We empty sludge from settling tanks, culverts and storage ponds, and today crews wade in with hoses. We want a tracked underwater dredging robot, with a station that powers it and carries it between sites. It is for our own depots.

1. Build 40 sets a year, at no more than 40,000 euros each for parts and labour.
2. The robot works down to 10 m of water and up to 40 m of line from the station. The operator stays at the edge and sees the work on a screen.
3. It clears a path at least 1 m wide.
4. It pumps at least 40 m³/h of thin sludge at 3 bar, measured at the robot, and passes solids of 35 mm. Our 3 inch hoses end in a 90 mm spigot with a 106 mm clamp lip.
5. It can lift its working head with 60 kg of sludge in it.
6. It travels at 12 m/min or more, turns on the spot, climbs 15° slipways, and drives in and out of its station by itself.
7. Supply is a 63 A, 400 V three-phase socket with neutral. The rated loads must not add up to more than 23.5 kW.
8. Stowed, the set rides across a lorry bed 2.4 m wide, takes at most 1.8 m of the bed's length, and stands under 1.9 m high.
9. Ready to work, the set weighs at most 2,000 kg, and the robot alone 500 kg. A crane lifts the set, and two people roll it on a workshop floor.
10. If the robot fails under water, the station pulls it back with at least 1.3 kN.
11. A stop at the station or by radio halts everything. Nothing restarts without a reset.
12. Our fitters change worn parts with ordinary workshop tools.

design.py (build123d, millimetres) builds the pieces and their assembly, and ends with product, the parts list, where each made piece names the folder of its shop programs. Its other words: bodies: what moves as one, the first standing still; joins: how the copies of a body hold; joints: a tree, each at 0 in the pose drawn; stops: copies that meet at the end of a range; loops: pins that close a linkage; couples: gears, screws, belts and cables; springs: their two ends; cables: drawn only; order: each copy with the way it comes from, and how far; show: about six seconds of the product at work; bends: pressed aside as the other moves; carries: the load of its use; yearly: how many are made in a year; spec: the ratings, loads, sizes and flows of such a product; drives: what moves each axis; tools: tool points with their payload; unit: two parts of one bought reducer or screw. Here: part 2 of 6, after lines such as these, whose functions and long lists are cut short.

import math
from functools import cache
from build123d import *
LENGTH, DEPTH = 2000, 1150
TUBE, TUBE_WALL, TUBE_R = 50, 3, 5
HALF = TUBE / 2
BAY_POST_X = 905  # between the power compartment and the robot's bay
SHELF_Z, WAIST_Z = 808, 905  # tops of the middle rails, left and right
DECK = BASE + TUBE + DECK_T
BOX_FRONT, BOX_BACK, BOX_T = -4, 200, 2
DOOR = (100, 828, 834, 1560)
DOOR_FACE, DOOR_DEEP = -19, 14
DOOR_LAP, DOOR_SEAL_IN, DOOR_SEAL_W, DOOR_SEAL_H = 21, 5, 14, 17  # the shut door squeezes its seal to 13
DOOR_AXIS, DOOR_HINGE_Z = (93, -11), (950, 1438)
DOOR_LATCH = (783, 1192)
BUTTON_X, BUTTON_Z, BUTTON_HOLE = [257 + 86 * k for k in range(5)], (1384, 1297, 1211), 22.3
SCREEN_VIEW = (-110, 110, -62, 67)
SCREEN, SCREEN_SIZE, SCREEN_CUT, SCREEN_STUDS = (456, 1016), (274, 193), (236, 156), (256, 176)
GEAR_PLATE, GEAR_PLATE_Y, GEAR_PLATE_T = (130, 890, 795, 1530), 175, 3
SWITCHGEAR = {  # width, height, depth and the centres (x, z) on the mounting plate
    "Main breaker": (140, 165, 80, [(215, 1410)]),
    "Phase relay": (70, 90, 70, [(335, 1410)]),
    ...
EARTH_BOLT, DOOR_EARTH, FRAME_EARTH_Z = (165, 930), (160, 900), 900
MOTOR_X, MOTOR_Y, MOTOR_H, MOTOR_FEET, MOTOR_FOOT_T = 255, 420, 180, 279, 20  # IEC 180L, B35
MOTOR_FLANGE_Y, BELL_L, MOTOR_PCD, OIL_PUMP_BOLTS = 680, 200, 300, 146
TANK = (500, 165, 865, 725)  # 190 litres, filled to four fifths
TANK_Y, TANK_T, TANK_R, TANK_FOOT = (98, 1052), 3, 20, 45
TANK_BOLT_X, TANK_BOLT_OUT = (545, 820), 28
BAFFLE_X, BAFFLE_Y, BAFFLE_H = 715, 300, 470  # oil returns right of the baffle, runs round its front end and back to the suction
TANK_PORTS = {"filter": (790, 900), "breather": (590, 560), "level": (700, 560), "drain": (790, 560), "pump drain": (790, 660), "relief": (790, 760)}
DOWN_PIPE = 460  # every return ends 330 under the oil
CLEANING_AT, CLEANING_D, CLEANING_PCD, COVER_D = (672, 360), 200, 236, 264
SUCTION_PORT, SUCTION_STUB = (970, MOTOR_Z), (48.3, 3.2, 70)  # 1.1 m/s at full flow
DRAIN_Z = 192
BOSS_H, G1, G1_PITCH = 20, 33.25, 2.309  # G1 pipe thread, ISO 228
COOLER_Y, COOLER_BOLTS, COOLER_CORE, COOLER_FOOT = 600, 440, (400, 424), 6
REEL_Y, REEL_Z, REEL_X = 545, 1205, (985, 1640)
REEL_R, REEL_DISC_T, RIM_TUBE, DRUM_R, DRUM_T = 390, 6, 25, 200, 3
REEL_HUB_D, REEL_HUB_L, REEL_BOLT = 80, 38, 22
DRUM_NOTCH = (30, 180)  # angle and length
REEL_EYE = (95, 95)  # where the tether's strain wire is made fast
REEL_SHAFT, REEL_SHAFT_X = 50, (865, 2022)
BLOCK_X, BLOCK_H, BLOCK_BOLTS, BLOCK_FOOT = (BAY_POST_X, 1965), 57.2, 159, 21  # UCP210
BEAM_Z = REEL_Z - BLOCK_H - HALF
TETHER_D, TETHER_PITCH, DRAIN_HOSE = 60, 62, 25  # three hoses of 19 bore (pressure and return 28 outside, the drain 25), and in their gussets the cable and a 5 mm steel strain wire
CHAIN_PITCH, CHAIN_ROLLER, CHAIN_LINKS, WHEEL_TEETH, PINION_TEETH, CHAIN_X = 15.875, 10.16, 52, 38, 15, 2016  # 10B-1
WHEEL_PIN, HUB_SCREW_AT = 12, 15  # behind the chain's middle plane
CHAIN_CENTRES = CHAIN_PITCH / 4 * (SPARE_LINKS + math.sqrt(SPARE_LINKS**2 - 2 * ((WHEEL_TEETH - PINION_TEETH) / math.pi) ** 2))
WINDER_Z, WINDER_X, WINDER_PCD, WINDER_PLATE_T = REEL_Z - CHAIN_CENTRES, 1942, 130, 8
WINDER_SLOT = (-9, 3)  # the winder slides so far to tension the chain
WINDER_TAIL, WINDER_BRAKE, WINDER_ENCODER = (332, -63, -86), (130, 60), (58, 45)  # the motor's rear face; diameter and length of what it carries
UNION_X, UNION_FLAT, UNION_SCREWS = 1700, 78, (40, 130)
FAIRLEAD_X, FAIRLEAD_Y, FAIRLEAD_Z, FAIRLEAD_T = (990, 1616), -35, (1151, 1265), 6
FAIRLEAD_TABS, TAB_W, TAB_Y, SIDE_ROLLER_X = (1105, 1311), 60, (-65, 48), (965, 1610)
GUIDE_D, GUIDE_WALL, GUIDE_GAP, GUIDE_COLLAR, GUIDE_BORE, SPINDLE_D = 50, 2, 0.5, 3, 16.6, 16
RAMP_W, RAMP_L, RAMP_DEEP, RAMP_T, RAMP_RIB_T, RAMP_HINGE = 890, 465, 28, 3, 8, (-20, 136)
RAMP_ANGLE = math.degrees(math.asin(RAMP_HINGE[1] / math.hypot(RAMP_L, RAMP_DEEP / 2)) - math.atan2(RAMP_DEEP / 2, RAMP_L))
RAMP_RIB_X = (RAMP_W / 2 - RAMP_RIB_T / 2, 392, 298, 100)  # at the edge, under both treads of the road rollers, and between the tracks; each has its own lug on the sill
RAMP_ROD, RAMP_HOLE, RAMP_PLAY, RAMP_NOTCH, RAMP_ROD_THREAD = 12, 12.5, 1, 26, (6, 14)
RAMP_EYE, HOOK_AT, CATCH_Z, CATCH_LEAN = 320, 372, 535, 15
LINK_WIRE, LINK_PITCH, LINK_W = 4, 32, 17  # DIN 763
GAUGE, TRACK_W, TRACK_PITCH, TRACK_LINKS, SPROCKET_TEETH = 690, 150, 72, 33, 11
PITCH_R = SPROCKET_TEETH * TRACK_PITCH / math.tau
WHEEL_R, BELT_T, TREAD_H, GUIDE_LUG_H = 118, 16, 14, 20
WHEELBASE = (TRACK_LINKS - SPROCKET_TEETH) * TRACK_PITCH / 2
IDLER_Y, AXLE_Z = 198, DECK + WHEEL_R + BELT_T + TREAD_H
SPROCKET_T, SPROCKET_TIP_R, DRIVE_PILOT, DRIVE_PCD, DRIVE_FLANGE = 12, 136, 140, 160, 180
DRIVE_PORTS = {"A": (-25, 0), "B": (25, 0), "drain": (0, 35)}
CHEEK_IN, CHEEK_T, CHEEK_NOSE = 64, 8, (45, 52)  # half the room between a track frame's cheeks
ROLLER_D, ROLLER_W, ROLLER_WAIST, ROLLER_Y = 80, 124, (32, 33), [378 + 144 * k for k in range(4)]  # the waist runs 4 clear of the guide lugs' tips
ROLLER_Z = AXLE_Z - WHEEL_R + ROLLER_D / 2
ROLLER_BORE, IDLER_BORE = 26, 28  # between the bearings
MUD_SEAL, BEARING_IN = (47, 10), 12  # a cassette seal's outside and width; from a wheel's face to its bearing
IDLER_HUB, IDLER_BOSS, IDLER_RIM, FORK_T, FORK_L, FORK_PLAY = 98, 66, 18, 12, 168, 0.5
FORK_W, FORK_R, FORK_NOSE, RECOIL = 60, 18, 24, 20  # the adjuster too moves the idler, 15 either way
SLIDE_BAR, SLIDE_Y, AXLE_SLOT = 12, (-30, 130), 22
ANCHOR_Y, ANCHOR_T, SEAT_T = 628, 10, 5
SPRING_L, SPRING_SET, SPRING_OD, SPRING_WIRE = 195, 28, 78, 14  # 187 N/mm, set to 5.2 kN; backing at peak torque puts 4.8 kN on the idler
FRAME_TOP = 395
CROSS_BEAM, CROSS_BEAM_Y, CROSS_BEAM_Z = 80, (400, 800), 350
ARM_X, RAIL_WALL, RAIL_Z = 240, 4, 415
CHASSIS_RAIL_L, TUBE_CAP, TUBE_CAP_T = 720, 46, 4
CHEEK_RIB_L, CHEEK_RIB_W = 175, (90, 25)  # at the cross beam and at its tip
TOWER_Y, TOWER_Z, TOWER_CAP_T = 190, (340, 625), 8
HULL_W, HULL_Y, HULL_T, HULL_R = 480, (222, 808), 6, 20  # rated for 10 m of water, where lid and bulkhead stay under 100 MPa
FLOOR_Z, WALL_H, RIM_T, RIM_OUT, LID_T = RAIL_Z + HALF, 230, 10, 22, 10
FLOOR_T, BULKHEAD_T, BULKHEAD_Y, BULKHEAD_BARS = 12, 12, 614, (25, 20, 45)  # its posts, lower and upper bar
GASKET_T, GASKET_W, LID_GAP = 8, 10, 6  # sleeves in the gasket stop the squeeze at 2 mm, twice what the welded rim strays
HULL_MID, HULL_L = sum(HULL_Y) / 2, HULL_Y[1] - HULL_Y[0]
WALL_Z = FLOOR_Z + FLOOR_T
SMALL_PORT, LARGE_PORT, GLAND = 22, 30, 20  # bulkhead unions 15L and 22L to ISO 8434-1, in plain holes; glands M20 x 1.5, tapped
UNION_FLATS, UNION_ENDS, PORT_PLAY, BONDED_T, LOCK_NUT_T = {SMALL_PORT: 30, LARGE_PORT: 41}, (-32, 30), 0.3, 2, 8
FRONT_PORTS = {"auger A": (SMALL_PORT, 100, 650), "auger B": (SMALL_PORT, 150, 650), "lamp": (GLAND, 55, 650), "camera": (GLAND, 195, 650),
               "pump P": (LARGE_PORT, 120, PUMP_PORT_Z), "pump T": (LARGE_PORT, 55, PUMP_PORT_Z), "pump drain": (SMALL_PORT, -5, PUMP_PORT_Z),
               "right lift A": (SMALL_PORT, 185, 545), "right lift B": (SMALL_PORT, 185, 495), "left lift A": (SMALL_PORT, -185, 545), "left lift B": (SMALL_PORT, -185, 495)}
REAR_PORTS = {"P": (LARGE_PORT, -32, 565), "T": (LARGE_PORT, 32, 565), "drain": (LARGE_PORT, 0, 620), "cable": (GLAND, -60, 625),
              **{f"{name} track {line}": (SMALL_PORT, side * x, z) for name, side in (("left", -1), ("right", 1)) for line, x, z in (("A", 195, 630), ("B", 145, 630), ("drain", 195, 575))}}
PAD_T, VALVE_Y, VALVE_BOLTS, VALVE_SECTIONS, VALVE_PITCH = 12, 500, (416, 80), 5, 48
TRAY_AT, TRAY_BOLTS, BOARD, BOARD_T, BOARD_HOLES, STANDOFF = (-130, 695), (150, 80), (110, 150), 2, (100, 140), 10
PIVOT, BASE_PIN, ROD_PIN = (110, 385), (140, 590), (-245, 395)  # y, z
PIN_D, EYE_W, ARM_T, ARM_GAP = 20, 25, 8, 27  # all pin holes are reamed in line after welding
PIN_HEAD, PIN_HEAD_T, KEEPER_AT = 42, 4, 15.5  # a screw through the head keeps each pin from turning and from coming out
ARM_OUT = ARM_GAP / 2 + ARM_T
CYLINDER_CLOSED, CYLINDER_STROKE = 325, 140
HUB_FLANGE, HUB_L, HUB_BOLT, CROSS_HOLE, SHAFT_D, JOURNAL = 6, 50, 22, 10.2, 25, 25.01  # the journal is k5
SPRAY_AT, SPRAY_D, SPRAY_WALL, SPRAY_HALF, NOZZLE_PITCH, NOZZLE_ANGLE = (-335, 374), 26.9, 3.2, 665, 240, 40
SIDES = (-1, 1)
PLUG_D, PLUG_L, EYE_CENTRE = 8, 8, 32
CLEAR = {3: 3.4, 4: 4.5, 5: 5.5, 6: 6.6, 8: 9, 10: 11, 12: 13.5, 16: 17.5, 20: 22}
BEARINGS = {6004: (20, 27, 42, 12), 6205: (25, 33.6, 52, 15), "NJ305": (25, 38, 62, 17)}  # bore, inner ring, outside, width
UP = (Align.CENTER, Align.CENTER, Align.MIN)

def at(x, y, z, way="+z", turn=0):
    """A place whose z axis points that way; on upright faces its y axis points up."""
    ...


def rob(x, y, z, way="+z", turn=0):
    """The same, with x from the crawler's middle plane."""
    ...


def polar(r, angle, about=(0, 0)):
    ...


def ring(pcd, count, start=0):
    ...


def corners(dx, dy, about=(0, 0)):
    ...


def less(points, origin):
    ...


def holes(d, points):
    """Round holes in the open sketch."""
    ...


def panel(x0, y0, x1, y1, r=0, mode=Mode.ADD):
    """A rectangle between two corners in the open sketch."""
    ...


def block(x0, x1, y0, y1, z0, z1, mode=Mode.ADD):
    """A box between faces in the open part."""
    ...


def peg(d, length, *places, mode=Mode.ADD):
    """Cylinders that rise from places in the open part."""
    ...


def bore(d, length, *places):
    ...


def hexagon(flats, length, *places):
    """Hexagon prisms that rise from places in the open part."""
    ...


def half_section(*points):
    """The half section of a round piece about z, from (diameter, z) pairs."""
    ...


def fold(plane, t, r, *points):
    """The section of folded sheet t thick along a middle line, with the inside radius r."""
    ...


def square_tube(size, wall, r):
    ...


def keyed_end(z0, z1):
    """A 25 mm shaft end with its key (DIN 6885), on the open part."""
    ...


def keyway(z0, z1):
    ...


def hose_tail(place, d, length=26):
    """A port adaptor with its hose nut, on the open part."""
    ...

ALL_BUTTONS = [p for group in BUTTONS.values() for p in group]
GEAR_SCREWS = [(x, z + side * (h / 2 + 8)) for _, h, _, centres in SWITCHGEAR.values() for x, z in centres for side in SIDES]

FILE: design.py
def make_mounting_plate():
    x0, z0, x1, z1 = GEAR_PLATE
    t, legs = GEAR_PLATE_T, GEAR_PLATE_Y + BOX_T - BOX_BACK
    with BuildPart() as plate:
        extrude(fold(Plane.XZ, t, t, (t / 2, legs), (t / 2, -t / 2), (x1 - x0 - t / 2, -t / 2), (x1 - x0 - t / 2, legs)), z1 - z0, dir=(0, 1, 0))
        bore(5, t, *[(x, z, -t) for x, z in less(GEAR_SCREWS, GEAR_PLATE)])
        bore(6, t, Pos(EARTH_BOLT[0] - x0, EARTH_BOLT[1] - z0, -t))
    return plate.part


def make_control_door():
    """A pan with four folded edges; its face lies on z = 0."""
    w, h, t = DOOR[2] - DOOR[0], DOOR[3] - DOOR[1], BOX_T
    centre = ((DOOR[0] + DOOR[2]) / 2, (DOOR[1] + DOOR[3]) / 2)
    with BuildPart() as door:
        for plane, across, along in ((Plane.XZ, w, h), (Plane.YZ, h, w)):
            edge = (across - t) / 2
            extrude(fold(plane, t, t, (-edge, -DOOR_DEEP), (-edge, -t / 2), (edge, -t / 2), (edge, -DOOR_DEEP)), along / 2 - 2 * t - 1, both=True)
        with BuildSketch():
            with Locations(*less(ALL_BUTTONS + [DOOR_LATCH], centre)):
                Circle(BUTTON_HOLE / 2)
            with Locations(*less([SCREEN], centre)):
                Rectangle(*SCREEN_CUT)
                with GridLocations(*SCREEN_STUDS, 2, 2):
                    Circle(CLEAR[4] / 2)
        extrude(amount=-t, mode=Mode.SUBTRACT)
    return door.part


def make_door_seal():
    """A frame of hollow D profile, stuck into the door inside its open corners, which drain outside it; drawn as it is before the door shuts."""
    w, h = (DOOR[k + 2] - DOOR[k] - 2 * DOOR_SEAL_IN for k in (0, 1))
    with BuildPart() as seal:
        with BuildSketch():
            RectangleRounded(w, h, 18 + DOOR_SEAL_W)
            RectangleRounded(w - 2 * DOOR_SEAL_W, h - 2 * DOOR_SEAL_W, 18, mode=Mode.SUBTRACT)
        extrude(amount=DOOR_SEAL_H)
        fillet(seal.edges().group_by(Axis.Z)[-1], 5)
    return seal.part


def make_weld_hinge(upper):
    """Half of a lift-off hinge: the lower has the pin and a fin to the box, the upper a fin to the door."""
    with BuildPart() as half:
        if upper:
            peg(11, 30, Pos(0, 0, 0.1))
            block(0, DOOR[0] - DOOR_AXIS[0], -3, 3, 0.1, 30.1)
            bore(6.1, 24, Pos())
        else:
            peg(11, 30, Pos(0, 0, -30))
            block(-3, 3, 0, BOX_FRONT - DOOR_AXIS[1], -30, 0)
            peg(6, 22, Pos())
    return half.part


@cache
def make_operator(kind):
    """The front of a 22 mm lamp, button or switch, with its threaded neck."""
    heads = {"lamp": [(29, 4), (27, 10), (18, 13), (0, 14)], "button": [(29, 10), (24, 11), (23, 9), (0, 9)],
             "selector": [(29, 10), (0, 11)], "mushroom": [(29, 11), (22, 12), (22, 20), (40, 21), (40, 30), (30, 37), (0, 39)]}
    with BuildPart() as head:
        revolve(half_section((0, -12), (22, -12), (22, 0), (29, 0), *heads[kind]), Axis.Z)
        if kind == "selector":
            with Locations(Rot(0, 0, 40)):
                Box(6, 26, 24, align=UP)
    return head.part


def make_contact_block():
    with BuildPart() as contacts:
        Cylinder(15, 12, align=UP)
        block(-15, 15, -20, 20, 12, 46)
        bore(22, 11, Pos())
    return contacts.part


def make_ring_lug():
    with BuildPart() as lug:
        Cylinder(5.5, 1.1, align=UP)
        block(0, 12, -3, 3, 0, 1.1)
        Hole(3.25)
        peg(6.8, 8, at(11, 0, 3.6, "+x"))
    return lug.part


def make_weld_stud():
    with BuildPart() as stud:
        revolve(half_section((0, 0), (7.5, 0), (7.5, 1), (5.4, 1), (5.4, 2), (6, 2), (6, 12), (0, 12)), Axis.Z)
    return stud.part


def make_antenna():
    with BuildPart() as antenna:
        hexagon(GLAND + 4, 6, Pos())
        revolve(half_section((0, -9), (GLAND, -9), (GLAND, 14), (12, 30), (9, 165), (0, 166)), Axis.Z)
    return antenna.part


def make_screen_case():
    with BuildPart() as case:
        with BuildSketch():
            RectangleRounded(*SCREEN_SIZE, 6)
        extrude(amount=6)
        with BuildSketch():
            Rectangle(SCREEN_CUT[0] - 0.4, SCREEN_CUT[1] - 0.4)
        extrude(amount=-36)
        peg(4, 10, *[(x, y, -10) for x, y in corners(*SCREEN_STUDS)])
        block(*[edge + side for edge, side in zip(SCREEN_VIEW, 2 * SIDES)], 4, 6, Mode.SUBTRACT)
    return case.part


def make_screen_glass():
    with BuildPart() as glass:
        block(*SCREEN_VIEW, 4, 5.5)
    return glass.part


@cache
def make_switchgear(name):
    """A moulded case with a terminal step and a screw lug at each end."""
    w, h, d, _ = SWITCHGEAR[name]
    with BuildPart() as unit:
        Box(w, h, 0.7 * d, align=UP)
        Box(w, 0.55 * h, d, align=UP)
        Box(20, h + 30, 4, align=UP)
        bore(CLEAR[5], 4, *[(0, side * (h / 2 + 8)) for side in SIDES])
        with Locations(Pos(0, 0, 0.7 * d)):
            with GridLocations(w / max(3, w // 25), 0.78 * h, max(3, w // 25), 2):
                Cylinder(3, 6, mode=Mode.SUBTRACT)
    return unit.part


def make_mains_inlet():
    with BuildPart() as inlet:
        Box(48, 134, 5, align=UP)
        block(-24, 24, -42, 42, 5, 90)
        peg(70, 75, at(-25, 0, 50, "+x"))
        bore(60, 26, at(24, 0, 50, "+x"))
        peg(7, 22, *[at(24, y, 50 + z, "+x") for y, z in ring(36, 5)])
        bore(CLEAR[6], 5, (0, -55), (0, 55))
    return inlet.part


# ================================================================ Station: power unit
def make_main_motor():
    """Its axis is z, the flange face on z = 0, the feet toward -y."""
    feet = MOTOR_Y - MOTOR_FLANGE_Y
    with BuildPart() as motor:
        revolve(half_section((0, -600), (300, -600), (350, -570), (350, -470), (310, -470), (310, -20), (350, -20), (350, 0), (0, 0)), Axis.Z)
        with Locations(Pos(0, 0, -460)):
            with PolarLocations(160, 15, -15, 225):
                Box(30, 5, 400, align=UP)
        block(-80, 80, 150, 255, feet - 60, feet + 120)
        for side in SIDES:
            block(side * 127 - 48, side * 127 + 48, -MOTOR_H, MOTOR_FOOT_T - MOTOR_H, feet - 170, feet + 170)
            block(side * 95 - 10, side * 95 + 10, -MOTOR_H, -110, feet - 170, feet + 170)
        bore(14.5, MOTOR_FOOT_T, *[at(x, -MOTOR_H, z, "+y") for x, z in corners(MOTOR_FEET, MOTOR_FEET, (0, feet))])
        bore(16, 20, *[(x, y, -20) for x, y in ring(MOTOR_PCD, 4, 45)])
        bore(48.2, 40, Pos(0, 0, -40))
    return motor.part


def make_motor_shaft():
    """With the jaw coupling that turns the oil pump."""
    with BuildPart() as shaft:
        revolve(half_section((0, -39.9), (48, -39.9), (48, 45), (105, 45), (105, 160), (32, 160), (32, BELL_L + 29.9), (0, BELL_L + 29.9)), Axis.Z)
    return shaft.part


def make_bell_housing():
    with BuildPart() as bell:
        revolve(half_section((250, 0), (350, 0), (350, 18), (266, 18), (190, BELL_L), (102, BELL_L), (102, BELL_L - 14), (178, BELL_L - 14)), Axis.Z)
        bore(CLEAR[16], 18, *ring(MOTOR_PCD, 4, 45))
        bore(12, 14, *[(x, y, BELL_L - 14) for x, y in ring(OIL_PUMP_BOLTS, 2)])
    return bell.part


OIL_PUMP_PORTS = {"P": (26, at(0, 176, 125, "+y")), "relief": (26, at(0, 176, 70, "+y")), "case drain": (18, at(-81, 25, 150, "-x"))}


def make_oil_pump():
    """Pressure-compensated piston pump, limited to the motor's 22 kW, which needs no signal line; the relief and unloading valves sit on its top."""
    with BuildPart() as pump:
        peg(176, 16, Pos())
        bore(CLEAR[12], 16, *ring(OIL_PUMP_BOLTS, 2))
        with BuildSketch():
            RectangleRounded(110, 150, 30)
        extrude(amount=175)
        block(-45, 45, 75, 150, 40, 150)
        peg(44, 36, at(0, 122, 40, "-z"))
        for d, port in OIL_PUMP_PORTS.values():
            hose_tail(port * Pos(0, 0, -26), d)
        hose_tail(at(-55, 0, SUCTION_PORT[0] - MOTOR_FLANGE_Y - BELL_L, "-x"), 54)
        bore(32.2, 30, Pos())
    return pump.part


TANK_W, TANK_H, TANK_L = TANK[2] - TANK[0], TANK[3] - TANK[1], TANK_Y[1] - TANK_Y[0]
BOSS_HOLE, COVER_BOLTS = 44.4, ring(CLEANING_PCD, 8)


def make_tank_half(upper):
    """A long side and the floor, or the other side and the top."""
    t = TANK_T
    line = [(TANK_W - t / 2, 0), (TANK_W - t / 2, TANK_H - t / 2), (0, TANK_H - t / 2)] if upper else [(t / 2, TANK_H - t), (t / 2, t / 2), (TANK_W - t, t / 2)]
    with BuildPart() as half:
        extrude(fold(Plane.XZ, t, TANK_R - t, *line), TANK_L, dir=(0, 1, 0))
        if upper:
            bore(BOSS_HOLE, t, *[(x - TANK[0], y - TANK_Y[0], TANK_H - t) for x, y in TANK_PORTS.values()])
            bore(CLEANING_PCD + 16, t, Pos(CLEANING_AT[0] - TANK[0], CLEANING_AT[1] - TANK_Y[0], TANK_H - t))
        else:
            bore(SUCTION_STUB[0] + 0.2, t, at(0, SUCTION_PORT[0] - TANK_Y[0], SUCTION_PORT[1] - TANK[1], "+x"))
    return half.part


def make_tank_end():
    t = TANK_T
    with BuildPart() as end:
        extrude(fold(Plane.YZ, t, t, (-t / 2, TANK[3] - DECK + 5), (-t / 2, t / 2), (-TANK_FOOT, t / 2)), TANK_W / 2 + 5, both=True)
        bore(CLEAR[10], t, *[(x - (TANK[0] + TANK[2]) / 2, -TANK_BOLT_OUT) for x in TANK_BOLT_X])
        bore(BOSS_HOLE, t, at(0, 0, DRAIN_Z - DECK, "-y"))
    return end.part


def make_tank_baffle():
    with BuildPart() as baffle:
        with BuildSketch() as outline:
            panel(0, 0, TANK_Y[1] - BAFFLE_Y, BAFFLE_H)
            chamfer(outline.vertices().sort_by_distance((0, BAFFLE_H))[0], 30)
        extrude(amount=TANK_T)
    return baffle.part


def make_cover_disc(thickness, screw_hole, opening):
    """Ring, gasket and cover of the cleaning hole share one outline."""
    with BuildPart() as disc:
        with BuildSketch():
            Circle(COVER_D / 2)
            if opening:
                holes(CLEANING_D, [(0, 0)])
            holes(screw_hole, COVER_BOLTS)
        extrude(amount=thickness)
    return disc.part


BOSS = [(G1, -TANK_T), (44, -TANK_T), (44, 0), (55, 0), (55, BOSS_H - 1), (53, BOSS_H), (G1, BOSS_H)]


def make_tank_boss():
    with BuildPart() as boss:
        revolve(half_section(*BOSS), Axis.Z)
    return boss.part


def make_tank_fitting(kind):
    """Whatever screws into a G1 boss of the tank."""
    with BuildPart() as fitting:
        peg(G1, 16, Pos(0, 0, -16))
        hexagon(41, 12, Pos())
        if kind == "filter":
            revolve(half_section((0, 12), (100, 12), (100, 60), (94, 62), (94, 200), (80, 210), (0, 210)), Axis.Z)
            hose_tail(at(-48, 0, 36, "-x"), 28)
            peg(30, DOWN_PIPE, Pos(0, 0, -DOWN_PIPE))
            bore(27, DOWN_PIPE, Pos(0, 0, -DOWN_PIPE))
        elif kind == "breather":
            revolve(half_section((0, 12), (76, 12), (76, 50), (60, 60), (0, 60)), Axis.Z)
        elif kind == "level":
            peg(12, 260, Pos(0, 0, -276))
            block(-15, 15, -15, 15, 12, 50)
        elif kind == "hose":
            hose_tail(Pos(0, 0, 12), 26)
            peg(22, DOWN_PIPE, Pos(0, 0, -DOWN_PIPE))
            Hole(9.5)
    return fitting.part


def make_oil_cooler():
    with BuildPart() as cooler:
        block(-20, 25, -COOLER_BOLTS / 2 - 18, COOLER_BOLTS / 2 + 18, 0, COOLER_FOOT)
        block(-20, 45, -COOLER_CORE[0] / 2, COOLER_CORE[0] / 2, COOLER_FOOT, COOLER_FOOT + COOLER_CORE[1])
        with Locations(*[(-20, 0, 60 + 20 * k) for k in range(17)]):
            Box(8, 370, 10, mode=Mode.SUBTRACT)
        peg(340, 70, at(45, 0, 218, "+x"))
        peg(120, 60, at(115, 0, 218, "+x"))
        for z in (35, 400):
            hose_tail(at(45, 170, z, "+x"), 28)
        bore(CLEAR[8], COOLER_FOOT, *[(0, side * COOLER_BOLTS / 2) for side in SIDES])
    return cooler.part


# ================================================================ Station: reel
REEL_W = REEL_X[1] - REEL_X[0]
UNION_PORTS = {"P": (28, 0), "T": (28, 90), "drain": (26, 270), "cable": (14, 180)}  # adaptor, and angle round the shaft


def make_reel_shaft():
    length = REEL_SHAFT_X[1] - REEL_SHAFT_X[0]
    with BuildPart() as shaft:
        Cylinder(REEL_SHAFT / 2, length, align=UP)
        bore(WHEEL_PIN, REEL_SHAFT, at(-REEL_SHAFT / 2, 0, CHAIN_X - HUB_SCREW_AT - REEL_SHAFT_X[0], "+x"))
        bore(12.2, REEL_SHAFT, at(-REEL_SHAFT / 2, 0, REEL_X[0] - REEL_DISC_T - REEL_BOLT - REEL_SHAFT_X[0], "+x"))
    return shaft.part


def make_reel_disc():
    """Its six spokes take the side thrust of the turn that begins each layer."""
    rim = REEL_R - RIM_TUBE
    with BuildPart() as disc:
        with BuildSketch() as windows:
            Circle(rim - 22)
            Circle(DRUM_R + 18, mode=Mode.SUBTRACT)
            with PolarLocations(0, 3, 30, 180):
                Rectangle(2 * rim, 36, mode=Mode.SUBTRACT)
            fillet(windows.vertices(), 10)
            spokes = windows.sketch
            Circle(rim)
            add(spokes, mode=Mode.SUBTRACT)
            holes(REEL_HUB_D - 9.6, [(0, 0)])
            holes(100, ring(2 * 110, 4))
            holes(CLEAR[16], [REEL_EYE])
        extrude(amount=REEL_DISC_T)
    return disc.part


REEL_HUB = [(REEL_SHAFT + 0.25, -REEL_DISC_T), (REEL_HUB_D - 10, -REEL_DISC_T), (REEL_HUB_D - 10, 0), (REEL_HUB_D, 0), (REEL_HUB_D, REEL_HUB_L - 1), (REEL_HUB_D - 2, REEL_HUB_L),
            (REEL_SHAFT + 2, REEL_HUB_L), (REEL_SHAFT + 0.25, REEL_HUB_L - 1)]


def make_reel_hub():
    with BuildPart() as hub:
        revolve(half_section(*REEL_HUB), Axis.Z)
        bore(12.2, REEL_HUB_D, at(-REEL_HUB_D / 2, 0, REEL_BOLT, "+x"))
    return hub.part


def make_reel_rim():
    with BuildPart() as rim:
        with BuildSketch(Plane.XZ):
            with Locations((REEL_R - RIM_TUBE / 2, 0)):
                Circle(RIM_TUBE / 2)
                Circle(RIM_TUBE / 2 - 2, mode=Mode.SUBTRACT)
        revolve(axis=Axis.Z, revolution_arc=359.8)
    return rim.part


def make_reel_drum():
    """Rolled, with a notch at its seam through which the tether's inner end leaves."""
    with BuildPart() as drum:
        revolve(half_section((2 * (DRUM_R - DRUM_T), 0), (2 * DRUM_R, 0), (2 * DRUM_R, REEL_W), (2 * (DRUM_R - DRUM_T), REEL_W)), Axis.Z, 359.8)
        revolve(half_section((DRUM_R, 0), (3 * DRUM_R, 0), (3 * DRUM_R, DRUM_NOTCH[1]), (DRUM_R, DRUM_NOTCH[1])), Axis.Z, DRUM_NOTCH[0], mode=Mode.SUBTRACT)
    return drum.part


COIL_R = [DRUM_R + TETHER_D / 2 + k * math.sqrt(TETHER_D**2 - TETHER_PITCH**2 / 4) for k in range(3)]  # each layer lies in the grooves of the one below
COIL_TURNS = REEL_W // TETHER_PITCH
COIL_Z = [REEL_W / 2 + (k - (COIL_TURNS - 1) / 2) * TETHER_PITCH for k in range(COIL_TURNS)]
COIL_TIES = [(2, 160), (2, 218), (3, 184), (3, 245), (4, 232), (5, 160)]  # turn and angle
TIE_W, TIE_T, TIE_ARC = 5, 1, 160


def make_tether_coil():
    """53 m of sleeved hose bundle in three layers, which end 27 below the rims; the turns are drawn as rings"""
    r = TETHER_D / 2
    with BuildPart() as coil:
        with BuildSketch(Plane.XZ):
            panel(DRUM_R, COIL_Z[0] - r, COIL_R[1], COIL_Z[-1] + r)
            panel(DRUM_R, COIL_Z[1] - r + 6, COIL_R[2] - r / 2, COIL_Z[-1])
            with Locations(*[(COIL_R[2], z) for z in COIL_Z[1:]]):
                Circle(r)
        revolve(axis=Axis.Z)
    return coil.part


def make_coil_tie():
    """Ties hold the sleeve on the bundle; on the reel only the open side of each is drawn"""
    with BuildPart() as tie:
        with BuildSketch(Plane.XZ.rotated((0, 0, -TIE_ARC / 2))):
            panel(TETHER_D / 2, -TIE_W / 2, TETHER_D / 2 + TIE_T, TIE_W / 2)
        revolve(axis=Axis.Z, revolution_arc=TIE_ARC)
        block(TETHER_D / 2, TETHER_D / 2 + 5, -4, 4, -4, 4)
    return tie.part


def make_pillow_block():
    """UCP210; the shaft lies along z, the foot toward -y."""
    with BuildPart() as housing:
        with BuildSketch(Plane.XZ.offset(BLOCK_H)):
            RectangleRounded(206, 60, 18)
            with Locations((-BLOCK_BOLTS / 2, 0), (BLOCK_BOLTS / 2, 0)):
                SlotOverall(25, 20, mode=Mode.SUBTRACT)
        extrude(amount=-BLOCK_FOOT)
        with BuildSketch():
            Circle(57)
            panel(-57, -BLOCK_H, 57, 0)
        extrude(amount=19, both=True)
        peg(7, 64, Rot(-90, 40, 0))
        bore(62.6, 60, Pos(0, 0, -30))
    return housing.part


def make_block_insert():
    with BuildPart() as insert:
        revolve(half_section((REEL_SHAFT, -19), (62.5, -19), (62.5, 32.6), (REEL_SHAFT, 32.6)), Axis.Z)
        bore(8, 20, at(0, 20, 26, "+y"))
    return insert.part


def chain_radius(teeth):
    return CHAIN_PITCH / 2 / math.sin(math.pi / teeth)


def make_chain_wheel(teeth, shaft, hub):
    """The teeth lie about z = 0, the hub toward -z, with a cross pin's hole, or on the motor's shaft a keyway and a set screw."""
    with BuildPart() as wheel:
        with BuildSketch(Plane.XY.offset(-4.5)):
            Circle(chain_radius(teeth) + 3)
            holes(CHAIN_ROLLER + 2, ring(2 * chain_radius(teeth) + 1.9, teeth))
        extrude(amount=9)
        peg(hub, 21, Pos(0, 0, -25.5))
        Hole(shaft / 2)
        if shaft == SHAFT_D:
            keyway(-25.5, 4.5)
            bore(6, hub, at(0, 0, -HUB_SCREW_AT, "+x"))
        else:
            bore(WHEEL_PIN, hub, at(-hub / 2, 0, -HUB_SCREW_AT, "+x"))
    return wheel.part


def make_roller_chain():
    """Its two rows of plates and its pin heads, round both wheels; the rollers are left out"""
    big, small = chain_radius(WHEEL_TEETH), chain_radius(PINION_TEETH)
    lean = math.degrees(math.asin((big - small) / CHAIN_CENTRES))

    def loop(grow):
        with BuildSketch() as outline:
            with BuildLine():
                a, b = polar(big + grow, -lean), polar(small + grow, -lean, (0, -CHAIN_CENTRES))
                ThreePointArc(a, (0, big + grow), (-a[0], a[1]))
                Line((-a[0], a[1]), (-b[0], b[1]))
                ThreePointArc((-b[0], b[1]), (0, -CHAIN_CENTRES - small - grow), b)
                Line(b, a)
            make_face()
        return outline.sketch

    with BuildPart() as chain:
        extrude(loop(7.4) - loop(-7.4), 8.3, both=True)
        extrude(loop(3.1), 4.85, both=True, mode=Mode.SUBTRACT)
        path = loop(0).wire()
        for z in (-9.8, 8.3):
            peg(5, 1.5, *[path @ (k / CHAIN_LINKS) + (0, 0, z) for k in range(CHAIN_LINKS)])
    return chain.part


def make_winder():
    """Helical-hypoid gearmotor, which the tether can turn backward; its output flange lies on z = 0, the motor points along +x."""
    with BuildPart() as case:
        revolve(half_section((0, -142), (130, -142), (140, -135), (140, -35), (90, -28), (90, -10), (160, -10), (160, 0), (0, 0)), Axis.Z)
        for d, start, end in ((76, -75, 95), (160, 95, 107), (150, 107, WINDER_TAIL[0])):
            peg(d, end - start, at(start, *WINDER_TAIL[1:], "+x"))
        block(150, 240, 5, 50, -126, -46)
        bore(8, 10, *[(x, y, -10) for x, y in ring(WINDER_PCD, 4, 45)])
        bore(28.1, 100, Pos(0, 0, -100))
    return case.part


def winder_gland(d, length):
    return at(0, d / 2 + 16, length / 2, "+y")


def make_winder_can(d, length):
    """The cover of the motor's brake or of its encoder, with a cable gland."""
    with BuildPart() as can:
        Cylinder(d / 2, length, align=UP)
        fillet(can.edges().sort_by(Axis.Z)[-1], 5)
        peg(16, 20, winder_gland(d, length) * Pos(0, 0, -20))
    return can.part


def make_winder_shaft():
    with BuildPart() as shaft:
        peg(28, 129.9, Pos(0, 0, -99.9))
        keyed_end(30, CHAIN_X - WINDER_X + 6)
    return shaft.part


def make_winder_plate():
    with BuildPart() as plate:
        with BuildSketch():
            panel(-62, WAIST_Z - 30 - WINDER_Z, 62, BEAM_Z - 10 - WINDER_Z, 6)
            for width, points in ((40, [(0, 0)]), (CLEAR[8], ring(WINDER_PCD, 4, 45))):
                with Locations(*less(points, (0, -sum(WINDER_SLOT) / 2))):
                    SlotCenterToCenter(WINDER_SLOT[1] - WINDER_SLOT[0], width, rotation=90, mode=Mode.SUBTRACT)
        extrude(amount=WINDER_PLATE_T)
    return plate.part


def make_union_rotor():
    with BuildPart() as rotor:
        revolve(half_section((REEL_SHAFT, -22), (190, -22), (190, -0.2), (90, -0.2), (90, 190), (REEL_SHAFT, 190)), Axis.Z)
        bore(8, 30, at(0, 20, 181, "+y"))
        for d, angle in UNION_PORTS.values():
            hose_tail(at(*polar(80, angle), -22, "-z"), d, 18)
    return rotor.part


def make_union_stator():
    """Three oil channels, then the slip ring."""
    with BuildPart() as stator:
        revolve(half_section((90.1, 0), (165, 0), (165, 112), (150, 114), (150, 170), (90.1, 170)), Axis.Z)
        block(-25, 25, -UNION_FLAT, -60, 0, 170)
        block(-90, 90, -90, -UNION_FLAT, 0, 170, Mode.SUBTRACT)
        for k, (d, _) in enumerate(UNION_PORTS.values()):
            hose_tail(at(74, 0, 22 + 40 * k, "+x"), d, 34)
        bore(8, 16, *[at(0, -UNION_FLAT, z, "+y") for z in UNION_SCREWS])
    return stator.part


def make_torque_arm():
    with BuildPart() as arm:
        with BuildSketch():
            panel(15, -25, LENGTH - TUBE - UNION_X, 25, 2)
            holes(CLEAR[8], [(x, 0) for x in UNION_SCREWS])
        extrude(amount=6)
    return arm.part


# ================================================================ Station: fairlead
LONG_ROLLER = FAIRLEAD_X[1] - FAIRLEAD_X[0] - 2 * (GUIDE_GAP + GUIDE_COLLAR)
SHORT_ROLLER = FAIRLEAD_TABS[1] - FAIRLEAD_TABS[0] - 2 * (GUIDE_GAP + GUIDE_COLLAR)
GUIDE_BUSH = [(GUIDE_BORE, 0), (GUIDE_D - 1, 0), (GUIDE_D, 0.5), (GUIDE_D, GUIDE_COLLAR), (GUIDE_D - 2 * GUIDE_WALL + 0.08, GUIDE_COLLAR),
              (GUIDE_D - 2 * GUIDE_WALL + 0.08, 24), (GUIDE_D - 2 * GUIDE_WALL - 2, 26), (GUIDE_BORE, 26)]


def make_fairlead_tab():
    """Welded to a post along x = 0."""
    with BuildPart() as tab:
        with BuildSketch():
            panel(0, TAB_Y[0], TAB_W, TAB_Y[1], 3)
            holes(CLEAR[10], [(SIDE_ROLLER_X[0] - BAY_POST_X - HALF, HALF)])
        extrude(amount=FAIRLEAD_T)
    return tab.part


def make_fairlead_cheek():
    with BuildPart() as cheek:
        with BuildSketch():
            panel(TAB_Y[0] + 4, 0, -6, FAIRLEAD_TABS[1] - FAIRLEAD_TABS[0])
            holes(CLEAR[10], [(FAIRLEAD_Y, z - FAIRLEAD_TABS[0]) for z in FAIRLEAD_Z])
        extrude(amount=FAIRLEAD_T)
    return cheek.part


@cache
def make_pipe(d, wall, length):
    with BuildPart() as pipe:
        Cylinder(d / 2, length, align=UP)
        Hole(d / 2 - wall)
    return pipe.part


def make_guide_bush():
    with BuildPart() as bush:
        revolve(half_section(*GUIDE_BUSH), Axis.Z)
    return bush.part


def make_spindle(length):
    with BuildPart() as spindle:
        Cylinder(SPINDLE_D / 2, length, align=UP)
        bore(10, 20, Pos(), at(0, 0, length, "-z"))
    return spindle.part


# ================================================================ Station: ramp
RAMP = rob(0, *RAMP_HINGE) * Rot(RAMP_ANGLE, 0, 0)  # y runs up the ramp to its hinge
RAMP_RIBS = [side * x for side in SIDES for x in RAMP_RIB_X]
RAMP_LUGS = [side * (x + RAMP_RIB_T + RAMP_PLAY) for side in SIDES for x in RAMP_RIB_X]

RAMP_ROD_L = RAMP_W + 2 * (RAMP_PLAY + RAMP_RIB_T)


def make_ramp_plate():
    top = RAMP_DEEP / 2 - RAMP_T / 2
    with BuildPart() as plate:
        extrude(fold(Plane.YZ, RAMP_T, RAMP_T, (0, top), (RAMP_T / 2 - RAMP_L, top), (RAMP_T / 2 - RAMP_L, -RAMP_DEEP / 2)), RAMP_W / 2, both=True)
        with Locations(*[(x, 0) for x in RAMP_LUGS if abs(x) < RAMP_W / 2]):  # the lugs pass through these as the ramp is raised
            Box(RAMP_RIB_T + 2 * RAMP_PLAY, 2 * RAMP_NOTCH, RAMP_DEEP, mode=Mode.SUBTRACT)
    return plate.part


def make_ramp_rib():
    top = RAMP_DEEP / 2 - RAMP_T
    with BuildPart() as rib:
        with BuildSketch() as outline:
            panel(RAMP_T - RAMP_L, -RAMP_DEEP / 2, 0, top)
            chamfer(outline.vertices().group_by(Axis.X)[0], 4)
            Circle(RAMP_DEEP / 2)
            panel(-RAMP_DEEP, top, RAMP_DEEP, RAMP_DEEP, mode=Mode.SUBTRACT)
            holes(RAMP_HOLE, [(0, 0)])
        extrude(amount=RAMP_RIB_T)
    return rib.part


def make_ramp_rod():
    """Runs through all ribs and lugs, and holds them in line while they are welded."""
    with BuildPart() as rod:
        Cylinder(RAMP_ROD / 2, RAMP_ROD_L, align=UP)
        bore(*RAMP_ROD_THREAD, Pos(), at(0, 0, RAMP_ROD_L, "-z"))
    return rod.part


def make_ramp_lug():
    with BuildPart() as lug:
        with BuildSketch():
            Circle(RAMP_DEEP / 2)
            panel(-RAMP_HINGE[0] - 2, -28, -RAMP_HINGE[0], 9)
            make_hull()
            holes(RAMP_HOLE, [(0, 0)])
        extrude(amount=RAMP_RIB_T)
    return lug.part


def make_chain_eye():
    """Welded on along x = 0."""
    with BuildPart() as eye:
        with BuildSketch():
            panel(0, -16, 18, 16)
            with Locations((18, 0)):
                Circle(16)
            holes(22, [(18, 0)])
        extrude(amount=5)
    return eye.part


def make_chain_catch():
    """A link drops edgewise into its slot, and the next one bears behind it."""
    with BuildPart() as catch:
        with BuildSketch():
            panel(0, -25, 36, 14, 2)
            panel(18 - LINK_WIRE / 2 - 0.5, -LINK_W / 2, 18 + LINK_WIRE / 2 + 0.5, 15, mode=Mode.SUBTRACT)
        extrude(amount=5)
    return catch.part


def oval(length, width, wire):
    """A closed link along z, flat in the xz plane."""
    with BuildPart() as link:
        with BuildSketch(Plane.XZ, mode=Mode.PRIVATE) as middle:
            SlotOverall(length + wire, width - wire, rotation=90)
        path = middle.sketch.wire()
        with BuildSketch(Plane(path @ 0, z_dir=path % 0)):
            Circle(wire / 2)
        sweep(path=path)
    return link.part.solid()


def snap_hook_top(side):
    """The hooks hang free beside the ramp's eyes while the crawler's head stands out over it."""
    return (RAMP * Pos(side * (RAMP_W / 2 + 28), -HOOK_AT, 0)).position + (0, 0, 55)


def catch_place(side):
    """On the inside of a post, leaning forward so that it stands square to the chain."""
    return Pos(BAY_POST_X + HALF if side < 0 else LENGTH - TUBE, HALF, CATCH_Z) * Rot(CATCH_LEAN, 0, 0)


def ramp_chain_joints(side):
    """Where the links bear on each other: up the tail, through the catch, over the spray bar and down to the snap hook."""
    slot, hook, step = catch_place(side) * Pos(-side * 18, 0, 0), snap_hook_top(side), LINK_PITCH - 3
    joints = [(slot * Pos(0, 10, -k * step)).position for k in (3, 2, 1, 0)] + [(slot * Pos(0, 10 - step, 0)).position]
    over = [(hook.X, *polar(SPRAY_D / 2 + LINK_W / 2 + 6, angle, SPRAY_AT)) for angle in (90, 135, 180)]
    sag = ((slot.position.X + hook.X) / 2, SPRAY_AT[0] / 2, (CATCH_Z + SPRAY_AT[1]) / 2 - 4)
    way = Wire.make_polygon([joints[-1], sag, *over, hook + (0, 0, 2 * step), hook], close=False)
    count = 2 * math.ceil(way.length / (LINK_PITCH - 1) / 2)
    return joints + [way @ ((k + 1) / count) for k in range(count)]


def make_ramp_chain(side):
    joints, link = ramp_chain_joints(side), oval(LINK_PITCH, LINK_W, LINK_WIRE)
    links = []
    for k, (a, b) in enumerate(zip(joints, joints[1:])):
        along = (b - a).normalized()
        links.append(Plane((a + b) / 2 - joints[3], Vector(1, 0, 0) - along * along.X, along).location * Rot(0, 0, 90 * (k % 2)) * link)
    return Part(Compound([*links, Pos(joints[-1] - joints[3]) * snap_hook()]).wrapped)


def snap_hook():
    with BuildPart() as hook:
        with BuildLine(Plane.XZ) as path:
            FilletPolyline((-7, 1.7), (7, 1.7), (14, -60), (-14, -60), radius=[6.5, 6.5, 10, 10], close=True)
        wire = path.wire()
        with BuildSketch(Plane(wire @ 0, z_dir=wire % 0)):
            Circle(2)
        sweep(path=wire)
    return hook.part.solid()


# ================================================================ Crawler: tracks
CHEEK_X = GAUGE / 2 - CHEEK_IN - CHEEK_T  # the inner cheek's face toward the hull
FORK_IN = CHEEK_IN - FORK_PLAY - FORK_T


def along_track(s):
    """A place on the track's pitch line, s from the sprocket's far point; its y axis points out of the loop."""
    wrap = math.pi * PITCH_R
    s = (s + wrap / 2) % (TRACK_LINKS * TRACK_PITCH)
    half, s = divmod(s, wrap + WHEELBASE)
    place = Rot(0, 0, math.degrees(min(s, wrap) / PITCH_R) - 180) * Pos(-max(s - wrap, 0), PITCH_R)
    return Pos(WHEELBASE / 2, 0) * Rot(0, 0, 180 * half) * Pos(WHEELBASE / 2, 0) * place


def make_track():
    """Rubber belt with a window for a sprocket tooth between each two steel cores, guide lugs inside and staggered bars outside."""
    inside, outside = WHEEL_R - PITCH_R, WHEEL_R + BELT_T - PITCH_R
    windows, cores = ([along_track((k + shift) * TRACK_PITCH) for k in range(TRACK_LINKS)] for shift in (0, 0.5))
    with BuildPart() as track:
        with BuildSketch():
            with Locations((WHEELBASE / 2, 0)):
                SlotCenterToCenter(WHEELBASE, 2 * (WHEEL_R + BELT_T))
                SlotCenterToCenter(WHEELBASE, 2 * WHEEL_R, mode=Mode.SUBTRACT)
        extrude(amount=TRACK_W / 2, both=True)
        for places, z0, z1 in ((cores, -52, 52), (windows, 20, TRACK_W / 2), (windows, -TRACK_W / 2, -20)):
            with BuildSketch(Plane.XY.offset(z0)):
                with Locations(*places):
                    Polygon((-14, outside - 3), (14, outside - 3), (9, outside + TREAD_H), (-9, outside + TREAD_H), align=None)
            extrude(amount=z1 - z0)
        for z in (-29, 11):
            with BuildSketch(Plane.XY.offset(z)):
                with Locations(*cores):
                    Polygon((-15, inside + 3), (-7, inside - GUIDE_LUG_H), (7, inside - GUIDE_LUG_H), (15, inside + 3), align=None)
            extrude(amount=18)
        with Locations(*windows):
            Box(42, 2 * BELT_T, 20, mode=Mode.SUBTRACT)
    return track.part


def make_sprocket():
    with BuildPart() as sprocket:
        with BuildSketch() as outline:
            Circle(WHEEL_R - 0.1)
            with PolarLocations(0, SPROCKET_TEETH):
                Polygon((WHEEL_R - 6, -21), (SPROCKET_TIP_R, -8), (SPROCKET_TIP_R, 8), (WHEEL_R - 6, 21), align=None)
            fillet(outline.vertices(), 5)
            holes(DRIVE_PILOT + 0.4, [(0, 0)])
            holes(CLEAR[10], ring(DRIVE_PCD, 6))
        extrude(amount=SPROCKET_T / 2, both=True)
    return sprocket.part


def make_travel_motor():
    """Piston motor with brake, counterbalance valve and case drain; z = 0 is the middle of the track."""
    with BuildPart() as case:
        revolve(half_section((0, -165), (118, -165), (128, -158), (128, -CHEEK_IN - 12), (DRIVE_PILOT, -CHEEK_IN - 10), (DRIVE_PILOT, -CHEEK_IN), (DRIVE_FLANGE, -CHEEK_IN),
                             (DRIVE_FLANGE, -44), (100, -44), (100, 20), (0, 20)), Axis.Z)
        bore(10, CHEEK_IN - 44, *[(x, y, -CHEEK_IN) for x, y in ring(DRIVE_PCD, 6)])
        for x, y in DRIVE_PORTS.values():
            hose_tail(at(x, y, -165, "-z"), 18)
    return case.part


def make_travel_hub():
    """The planetary gear's turning drum."""
    face = -SPROCKET_T / 2
    with BuildPart() as hub:
        revolve(half_section((100.1, -43.8), (140, -43.8), (140, face - 14), (DRIVE_FLANGE, face - 14), (DRIVE_FLANGE, face), (DRIVE_PILOT, face), (DRIVE_PILOT, 52),
                             (128, 60), (0, 60), (0, 20.2), (100.1, 20.2)), Axis.Z)
        bore(10, 14, *[(x, y, face - 14) for x, y in ring(DRIVE_PCD, 6)])
    return hub.part


def make_track_cheek(inner):
    """About the idler's axle; the inner cheek runs on to carry the travel motor."""
    low, high, end = ROLLER_Z - 20 - AXLE_Z, FRAME_TOP - AXLE_Z, WHEELBASE if inner else ROLLER_Y[-1] + 38 - IDLER_Y
    with BuildPart() as cheek:
        with BuildSketch() as outline:
            Polygon((-CHEEK_NOSE[0], -CHEEK_NOSE[1]), (110, low), (end, low), (end, high), (110, high), (-CHEEK_NOSE[0], CHEEK_NOSE[1]), align=None)
            fillet(outline.vertices().group_by(Axis.X)[0] if inner else outline.vertices(), 15)
            if inner:
                with Locations((WHEELBASE, (low + high) / 2)):
                    Circle((high - low) / 2)
                holes(DRIVE_PILOT + 0.4, [(WHEELBASE, 0)])
                holes(CLEAR[10], [(WHEELBASE + x, y) for x, y in ring(DRIVE_PCD, 6)])
            else:
                panel(FORK_L + 5, -42, ANCHOR_Y - IDLER_Y - 20, 42, 15, Mode.SUBTRACT)  # to reach the adjuster
                panel(ANCHOR_Y + ANCHOR_T - IDLER_Y + 20, -42, end - 70, 42, 15, Mode.SUBTRACT)
            SlotOverall(2 * RECOIL + 18, AXLE_SLOT, mode=Mode.SUBTRACT)  # the axle's screw heads run clear in it, and stop at its ends
            holes(CLEAR[10], [(y - IDLER_Y, ROLLER_Z - AXLE_Z) for y in ROLLER_Y])
        extrude(amount=CHEEK_T)
    return cheek.part


TRACK_TOP_Y = (IDLER_Y + FORK_L, ROLLER_Y[-1] + 20)
TRACK_TOP_Z = FRAME_TOP - 2 * CHEEK_T


def make_track_top():
    with BuildPart() as top:
        with BuildSketch():
            panel(-CHEEK_IN, 0, CHEEK_IN, TRACK_TOP_Y[1] - TRACK_TOP_Y[0])
        extrude(amount=CHEEK_T)
    return top.part


def make_spring_anchor():
    with BuildPart() as anchor:
        with BuildSketch():
            panel(-CHEEK_IN, -34, CHEEK_IN, TRACK_TOP_Z - AXLE_Z)
            holes(20.5, [(0, 0)])
        extrude(amount=ANCHOR_T)
    return anchor.part


def make_idler_fork():
    leg, back = FORK_IN + FORK_T / 2, FORK_L - FORK_T / 2
    with BuildPart() as fork:
        extrude(fold(Plane.XY, FORK_T, FORK_R, (-leg, -FORK_NOSE), (-leg, back), (leg, back), (leg, -FORK_NOSE)), FORK_W / 2, both=True)
        bore(12.3, 2 * CHEEK_IN, at(-CHEEK_IN, 0, 0, "+x"))
        bore(20, FORK_T, at(0, FORK_L, 0, "-y"))
    return fork.part


def make_slide_bar():
    """A pair on each cheek guides a leg of the fork."""
    with BuildPart() as bar:
        Box(SLIDE_BAR, SLIDE_BAR, SLIDE_Y[1] - SLIDE_Y[0], align=UP)
    return bar.part


def make_recoil_spring():
    return make_pipe(SPRING_OD, SPRING_WIRE, SPRING_L)


SEAT_SPIGOT = SPRING_OD - 2 * SPRING_WIRE - 1
SPRING_SEAT = [(20.5, 0), (SPRING_OD, 0), (SPRING_OD, SEAT_T), (SEAT_SPIGOT, SEAT_T), (SEAT_SPIGOT, SEAT_T + 10), (SEAT_SPIGOT - 4, SEAT_T + 12), (20.5, SEAT_T + 12)]


def mirrored(half):
    """A section that is the same on both sides of z = 0, from its upper half, inside first."""
    return [*half, *[(d, -z) for d, z in reversed(half)]]


def bearing_seat(half_width, middle):
    """The bore of a wheel on two 6004 bearings, each behind a mud seal, from the middle to the mouth."""
    _, _, outside, width = BEARINGS[6004]
    seat, floor, step = outside - 0.02, half_width - BEARING_IN - width, half_width - MUD_SEAL[1]  # N7, as the outer rings turn
    return [(middle, floor - 1), (36, floor - 1), (36, floor), (seat, floor), (seat, step - 0.5), (outside + 1, step), (MUD_SEAL[0], step), (MUD_SEAL[0], half_width - 1), (MUD_SEAL[0] + 1, half_width)]


ROLLER = mirrored([*bearing_seat(ROLLER_W / 2, ROLLER_BORE), (ROLLER_D - 4, ROLLER_W / 2), (ROLLER_D, ROLLER_W / 2 - 2), (ROLLER_D, ROLLER_WAIST[1]), ROLLER_WAIST])


def make_road_roller():
    """Two treads that run either side of the track's guide lugs."""
    with BuildPart() as roller:
        revolve(half_section(*ROLLER), Axis.Z)
    return roller.part


IDLER_WEB = [(68, 10), (80, 5), (196, 5), (204, IDLER_RIM / 2)]  # as cast
IDLER = mirrored([*bearing_seat(IDLER_HUB / 2, IDLER_BORE), (IDLER_BOSS, IDLER_HUB / 2), *IDLER_WEB, (2 * WHEEL_R - 4, IDLER_RIM / 2), (2 * WHEEL_R, IDLER_RIM / 2 - 2)])


def make_idler():
    with BuildPart() as idler:
        revolve(half_section(*IDLER), Axis.Z)
    return idler.part


AXLE_D, CLIP_GROOVE = 19.99, (19, 1.3)  # h6, as the inner rings stand still; DIN 471, 20 mm
AXLE_BORE, GREASE_HOLE = {10: 8.5, 12: 10.2}, 3


def axle_section(half_length, half_width):
    clip = half_width - BEARING_IN
    seat, (groove, width) = clip - BEARINGS[6004][3], CLIP_GROOVE
    return mirrored([(0, half_length), (19, half_length), (AXLE_D, half_length - 1), (AXLE_D, clip + width), (groove, clip + width), (groove, clip), (AXLE_D, clip), (AXLE_D, seat), (25, seat)])


def make_axle(half_length, half_width, thread):
    """Hollow: the wheel is filled through it with fluid grease, which leaves no air for the water to press on, and the two screws close it with thread sealant."""
    with BuildPart() as axle:
        revolve(half_section(*axle_section(half_length, half_width)), Axis.Z)
        Hole(AXLE_BORE[thread] / 2)
        bore(thread, 2 * thread, at(0, 0, half_length, "-z"), at(0, 0, -half_length))
        bore(GREASE_HOLE, 30, at(-15, 0, 0, "+x"))
    return axle.part


# ================================================================ Crawler: chassis
CHASSIS = {  # size, length, and where each copy starts; its vent faces along x
    "Cross beam": (CROSS_BEAM, 2 * CHEEK_X, [rob(-CHEEK_X, y, CROSS_BEAM_Z, "+x", -90) for y in CROSS_BEAM_Y]),
    "Chassis rail": (TUBE, CHASSIS_RAIL_L, [rob(side * ARM_X, TOWER_Y + HALF, RAIL_Z, "+y", -90) for side in SIDES]),
    "Tower": (TUBE, TOWER_Z[1] - TOWER_Z[0], [rob(side * ARM_X, TOWER_Y, TOWER_Z[0], "+z", -90) for side in SIDES]),
    "Tower tie": (TUBE, 2 * ARM_X - TUBE, [rob(HALF - ARM_X, TOWER_Y, RAIL_Z, "+x", 180)]),
}


@cache
def make_chassis_tube(name):
    """Both ends are seal-welded. Through its vent it is then leak-tested and waxed inside, and a taper plug shuts it"""
    size, length, _ = CHASSIS[name]
    with BuildPart() as tube:
        extrude(square_tube(size, RAIL_WALL, 6), length)
        bore(PLUG_D, 2 * RAIL_WALL, at(size / 2, 0, length / 2, "-x"))
    return tube.part


def make_tube_cap():
    """Shuts a rail's rear end or a tower's foot"""
    with BuildPart() as cap:
        with BuildSketch():
            RectangleRounded(TUBE_CAP, TUBE_CAP, 4)
        extrude(amount=TUBE_CAP_T)
    return cap.part


def make_cheek_rib():
    """Ties the travel motor's seat to the rear cross beam and the rail: with the recoil spring at its stop, 9 kN, the sprocket toes in by under 0.2 degree"""
    with BuildPart() as rib:
        with BuildSketch():
            Polygon((0, 0), (CHEEK_RIB_W[0], 0), (CHEEK_RIB_W[1], CHEEK_RIB_L), (0, CHEEK_RIB_L), align=None)
        extrude(amount=CHEEK_T / 2, both=True)
    return rib.part


TOWER_FACE = TOWER_Y - HALF


def make_tower_cap():
    with BuildPart() as cap:
        with BuildSketch():
            panel(-HALF, -TUBE, HALF, HALF, 6)
            holes(10, [(0, -TUBE + 13)])
        extrude(amount=TOWER_CAP_T)
    return cap.part


def lug_outline(r, reach, low, high):
    """An eye about the origin with a foot that is welded on at x = reach."""
    with BuildSketch() as outline:
        Circle(r)
        panel(reach - 4, low, reach, high)
        make_hull()
    return outline.sketch


BUSH_D = 25


def make_pivot_lug():
    with BuildPart() as lug:
        extrude(lug_outline(28, TOWER_FACE - PIVOT[0], -38, 45), EYE_W)
        Hole(BUSH_D / 2)
    return lug.part


PIVOT_BUSH = [(PIN_D + 0.12, 0), (BUSH_D - 1, 0), (BUSH_D + 0.07, 1), (BUSH_D + 0.07, EYE_W), (PIN_D + 1, EYE_W), (PIN_D + 0.12, EYE_W - 0.5)]  # pressing closes the bore by 0.07


def make_pivot_bush():
    with BuildPart() as bush:
        revolve(half_section(*PIVOT_BUSH), Axis.Z)
    return bush.part


def make_cylinder_lug():
    with BuildPart() as lug:
        extrude(lug_outline(22, TOWER_FACE - BASE_PIN[0], -45, 26), ARM_T)
        Hole(PIN_D / 2)
        bore(5, ARM_T, (0, -KEEPER_AT))
    return lug.part


PIN_L, PIN_SHANK = 2 * ARM_OUT + 3, PIN_D - 0.05
PIN = [(0, PIN_HEAD_T), (PIN_HEAD - 1, PIN_HEAD_T), (PIN_HEAD, PIN_HEAD_T - 0.5), (PIN_HEAD, 0), (PIN_SHANK, 0), (PIN_SHANK, 2 - PIN_L), (PIN_D - 2, -PIN_L), (0, -PIN_L)]


def make_pin():
    """Grease goes from a nipple in its head to the middle of the eye."""
    with BuildPart() as pin:
        revolve(half_section(*PIN), Axis.Z)
        bore(5, PIN_HEAD_T + ARM_OUT + GREASE_HOLE, at(0, 0, PIN_HEAD_T, "-z"))
        bore(6, 8, at(0, 0, PIN_HEAD_T, "-z"))
        bore(GREASE_HOLE, PIN_D, at(0, -PIN_D / 2, -ARM_OUT, "+y"))
        bore(CLEAR[5], PIN_HEAD_T, (0, -KEEPER_AT))
    return pin.part


def make_cylinder_barrel():
    """The base pin lies along z, the rod points along +x, the ports toward -y."""
    front = CYLINDER_CLOSED - 36
    with BuildPart() as barrel:
        peg(50, front - 24, at(24, 0, 0, "+x"))
        chamfer(barrel.edges().filter_by(GeomType.CIRCLE), 2)
        Cylinder(20, EYE_W)
        block(0, 25, -16, 16, -EYE_W / 2, EYE_W / 2)
        Hole(PIN_D / 2 + 0.05)
        block(70, 135, -52, -20, -17, 17)  # pilot-operated check valve
        peg(10, 100, at(130, -31, 0, "+x"))
        block(215, 238, -38, -20, -11, 11)
        for x in (86, 119):
            hose_tail(at(x, -52, 0, "-y"), 13, 20)
        bore(40, CYLINDER_STROKE + 32, at(42, 0, 0, "+x"))
        bore(25.1, front, at(60, 0, 0, "+x"))
    return barrel.part


def make_cylinder_rod():
    """About its own pin."""
    with BuildPart() as rod:
        Cylinder(20, EYE_W)
        block(-24, 0, -16, 16, -EYE_W / 2, EYE_W / 2)
        peg(25, CYLINDER_CLOSED - 64, at(42 - CYLINDER_CLOSED, 0, 0, "+x"))
        peg(39.9, 32, at(42 - CYLINDER_CLOSED, 0, 0, "+x"))
        Hole(PIN_D / 2 + 0.05)
    return rod.part


# ================================================================ Crawler: hull
LID_SCREWS = ([(side * (HULL_W + RIM_OUT + 1) / 2, (k - 2.5) * HULL_L / 5.5) for side in SIDES for k in range(6)]
              + [((k - 1.5) * HULL_W / 3.6, side * (HULL_L + RIM_OUT + 1) / 2) for side in SIDES for k in range(4)])


def make_hull_floor():
    with BuildPart() as floor:
        with BuildSketch():
            RectangleRounded(HULL_W + 12, HULL_L + 12, HULL_R + 6)
        extrude(amount=FLOOR_T)
    return floor.part


def make_hull_wall(front):
    """An end and half of both sides."""
    side, end = (HULL_W - HULL_T) / 2, (HULL_L - HULL_T) / 2 * (-1 if front else 1)
    with BuildPart() as wall:
        extrude(fold(Plane.XY, HULL_T, HULL_R - HULL_T, (-side, 0), (-side, end), (side, end), (side, 0)), WALL_H, dir=(0, 0, 1))
        for thread, x, z in (FRONT_PORTS if front else REAR_PORTS).values():
            bore(thread + PORT_PLAY * (thread != GLAND), HULL_T, at(x, end - HULL_T / 2, z - WALL_Z, "+y"))
    return wall.part


def make_hull_bulkhead():
    """Props floor and lid against the water."""
    half, (post, lower, upper) = HULL_W / 2 - HULL_T, BULKHEAD_BARS
    with BuildPart() as bulkhead:
        with BuildSketch():
            panel(-half, 0, half, WALL_H)
            panel(post - half, lower, half - post, WALL_H - upper, 30, Mode.SUBTRACT)
            panel(-half + 12, WALL_H - 1, half - 12, WALL_H + RIM_T + LID_GAP - 0.5)
        extrude(amount=BULKHEAD_T)
    return bulkhead.part


def make_hull_flange(thickness, screw_hole, opening):
    """The rim and the lid share one outline."""
    with BuildPart() as flange:
        with BuildSketch():
            RectangleRounded(HULL_W + 2 * RIM_OUT, HULL_L + 2 * RIM_OUT, HULL_R)
            if opening:
                RectangleRounded(HULL_W - 32, HULL_L - 32, 12, mode=Mode.SUBTRACT)
            holes(screw_hole, LID_SCREWS)
        extrude(amount=thickness)
    return flange.part


def make_lid_gasket():
    """A band of 50 Shore A over the hull's wall, inside the screws, with an ear round each spacer sleeve; drawn as cut, before the lid squeezes it."""
    with BuildPart() as gasket:
        with BuildSketch():
            RectangleRounded(HULL_W + GASKET_W, HULL_L + GASKET_W, HULL_R + GASKET_W / 2)
            with Locations(*LID_SCREWS):
                Circle(9.5)
            RectangleRounded(HULL_W - GASKET_W, HULL_L - GASKET_W, HULL_R - GASKET_W / 2, mode=Mode.SUBTRACT)
            holes(10.4, LID_SCREWS)
        extrude(amount=GASKET_T)
    return gasket.part


def make_floor_pad():
    """Gives blind threads in the sealed floor."""
    with BuildPart() as pad:
        with BuildSketch():
            RectangleRounded(30, VALVE_BOLTS[1] + 30, 5)
            holes(8, [(0, side * VALVE_BOLTS[1] / 2) for side in SIDES])
        extrude(amount=PAD_T)
    return pad.part


def valve_x(section):
    return (section - (VALVE_SECTIONS - 1) / 2) * VALVE_PITCH


INLET_X, VALVE_TOP = VALVE_SECTIONS * VALVE_PITCH / 2, 84
INLET_PORTS = {"P": (28, at(INLET_X + 20, 48, 66, "+y")), "T": (28, at(INLET_X + 58, 48, 66, "+y")), "drain": (26, at(INLET_X + 39, 48, VALVE_TOP + 20, "+y")),
               "left track drain": (16, at(INLET_X + 12, 48, 32, "+y")), "right track drain": (16, at(INLET_X + 58, 48, 32, "+y")), "pump drain": (16, at(INLET_X + 58, -48, 26, "-y"))}


def make_valve_bank():
    """Five closed-centre proportional sections, each with two coils below and two work ports on top; the inlet block also gathers the three piston motors' case drains."""
    with BuildPart() as bank:
        with BuildSketch():
            RectangleRounded(VALVE_BOLTS[0] + 26, VALVE_BOLTS[1] + 26, 6)
            holes(CLEAR[8], corners(*VALVE_BOLTS))
        extrude(amount=10)
        block(-INLET_X, INLET_X, -28, 28, 10, VALVE_TOP)
        block(INLET_X, INLET_X + 78, -28, 28, 10, VALVE_TOP + 40)
        for k in range(VALVE_SECTIONS):
            block(valve_x(k) - 23, valve_x(k) + 23, -45, 45, 10, 76)
            peg(38, 2 * 95, at(valve_x(k), -95, 34, "+y"))
            for y in (-15, 15):
                hose_tail(Pos(valve_x(k), y, VALVE_TOP), 18, 20)
        for d, port in INLET_PORTS.values():
            hose_tail(port * Pos(0, 0, -20), d, 20)
    return bank.part


def make_board_tray():
    with BuildPart() as tray:
        with BuildSketch():
            RectangleRounded(TRAY_BOLTS[0] + 26, BOARD[1] + 6, 6)
            holes(CLEAR[8], corners(*TRAY_BOLTS))
            holes(4.2, corners(*BOARD_HOLES))
        extrude(amount=2)
    return tray.part


def make_standoff():
    with BuildPart() as standoff:
        Cylinder(2.1, STANDOFF, align=UP)
        Hole(1.5)
    return standoff.part
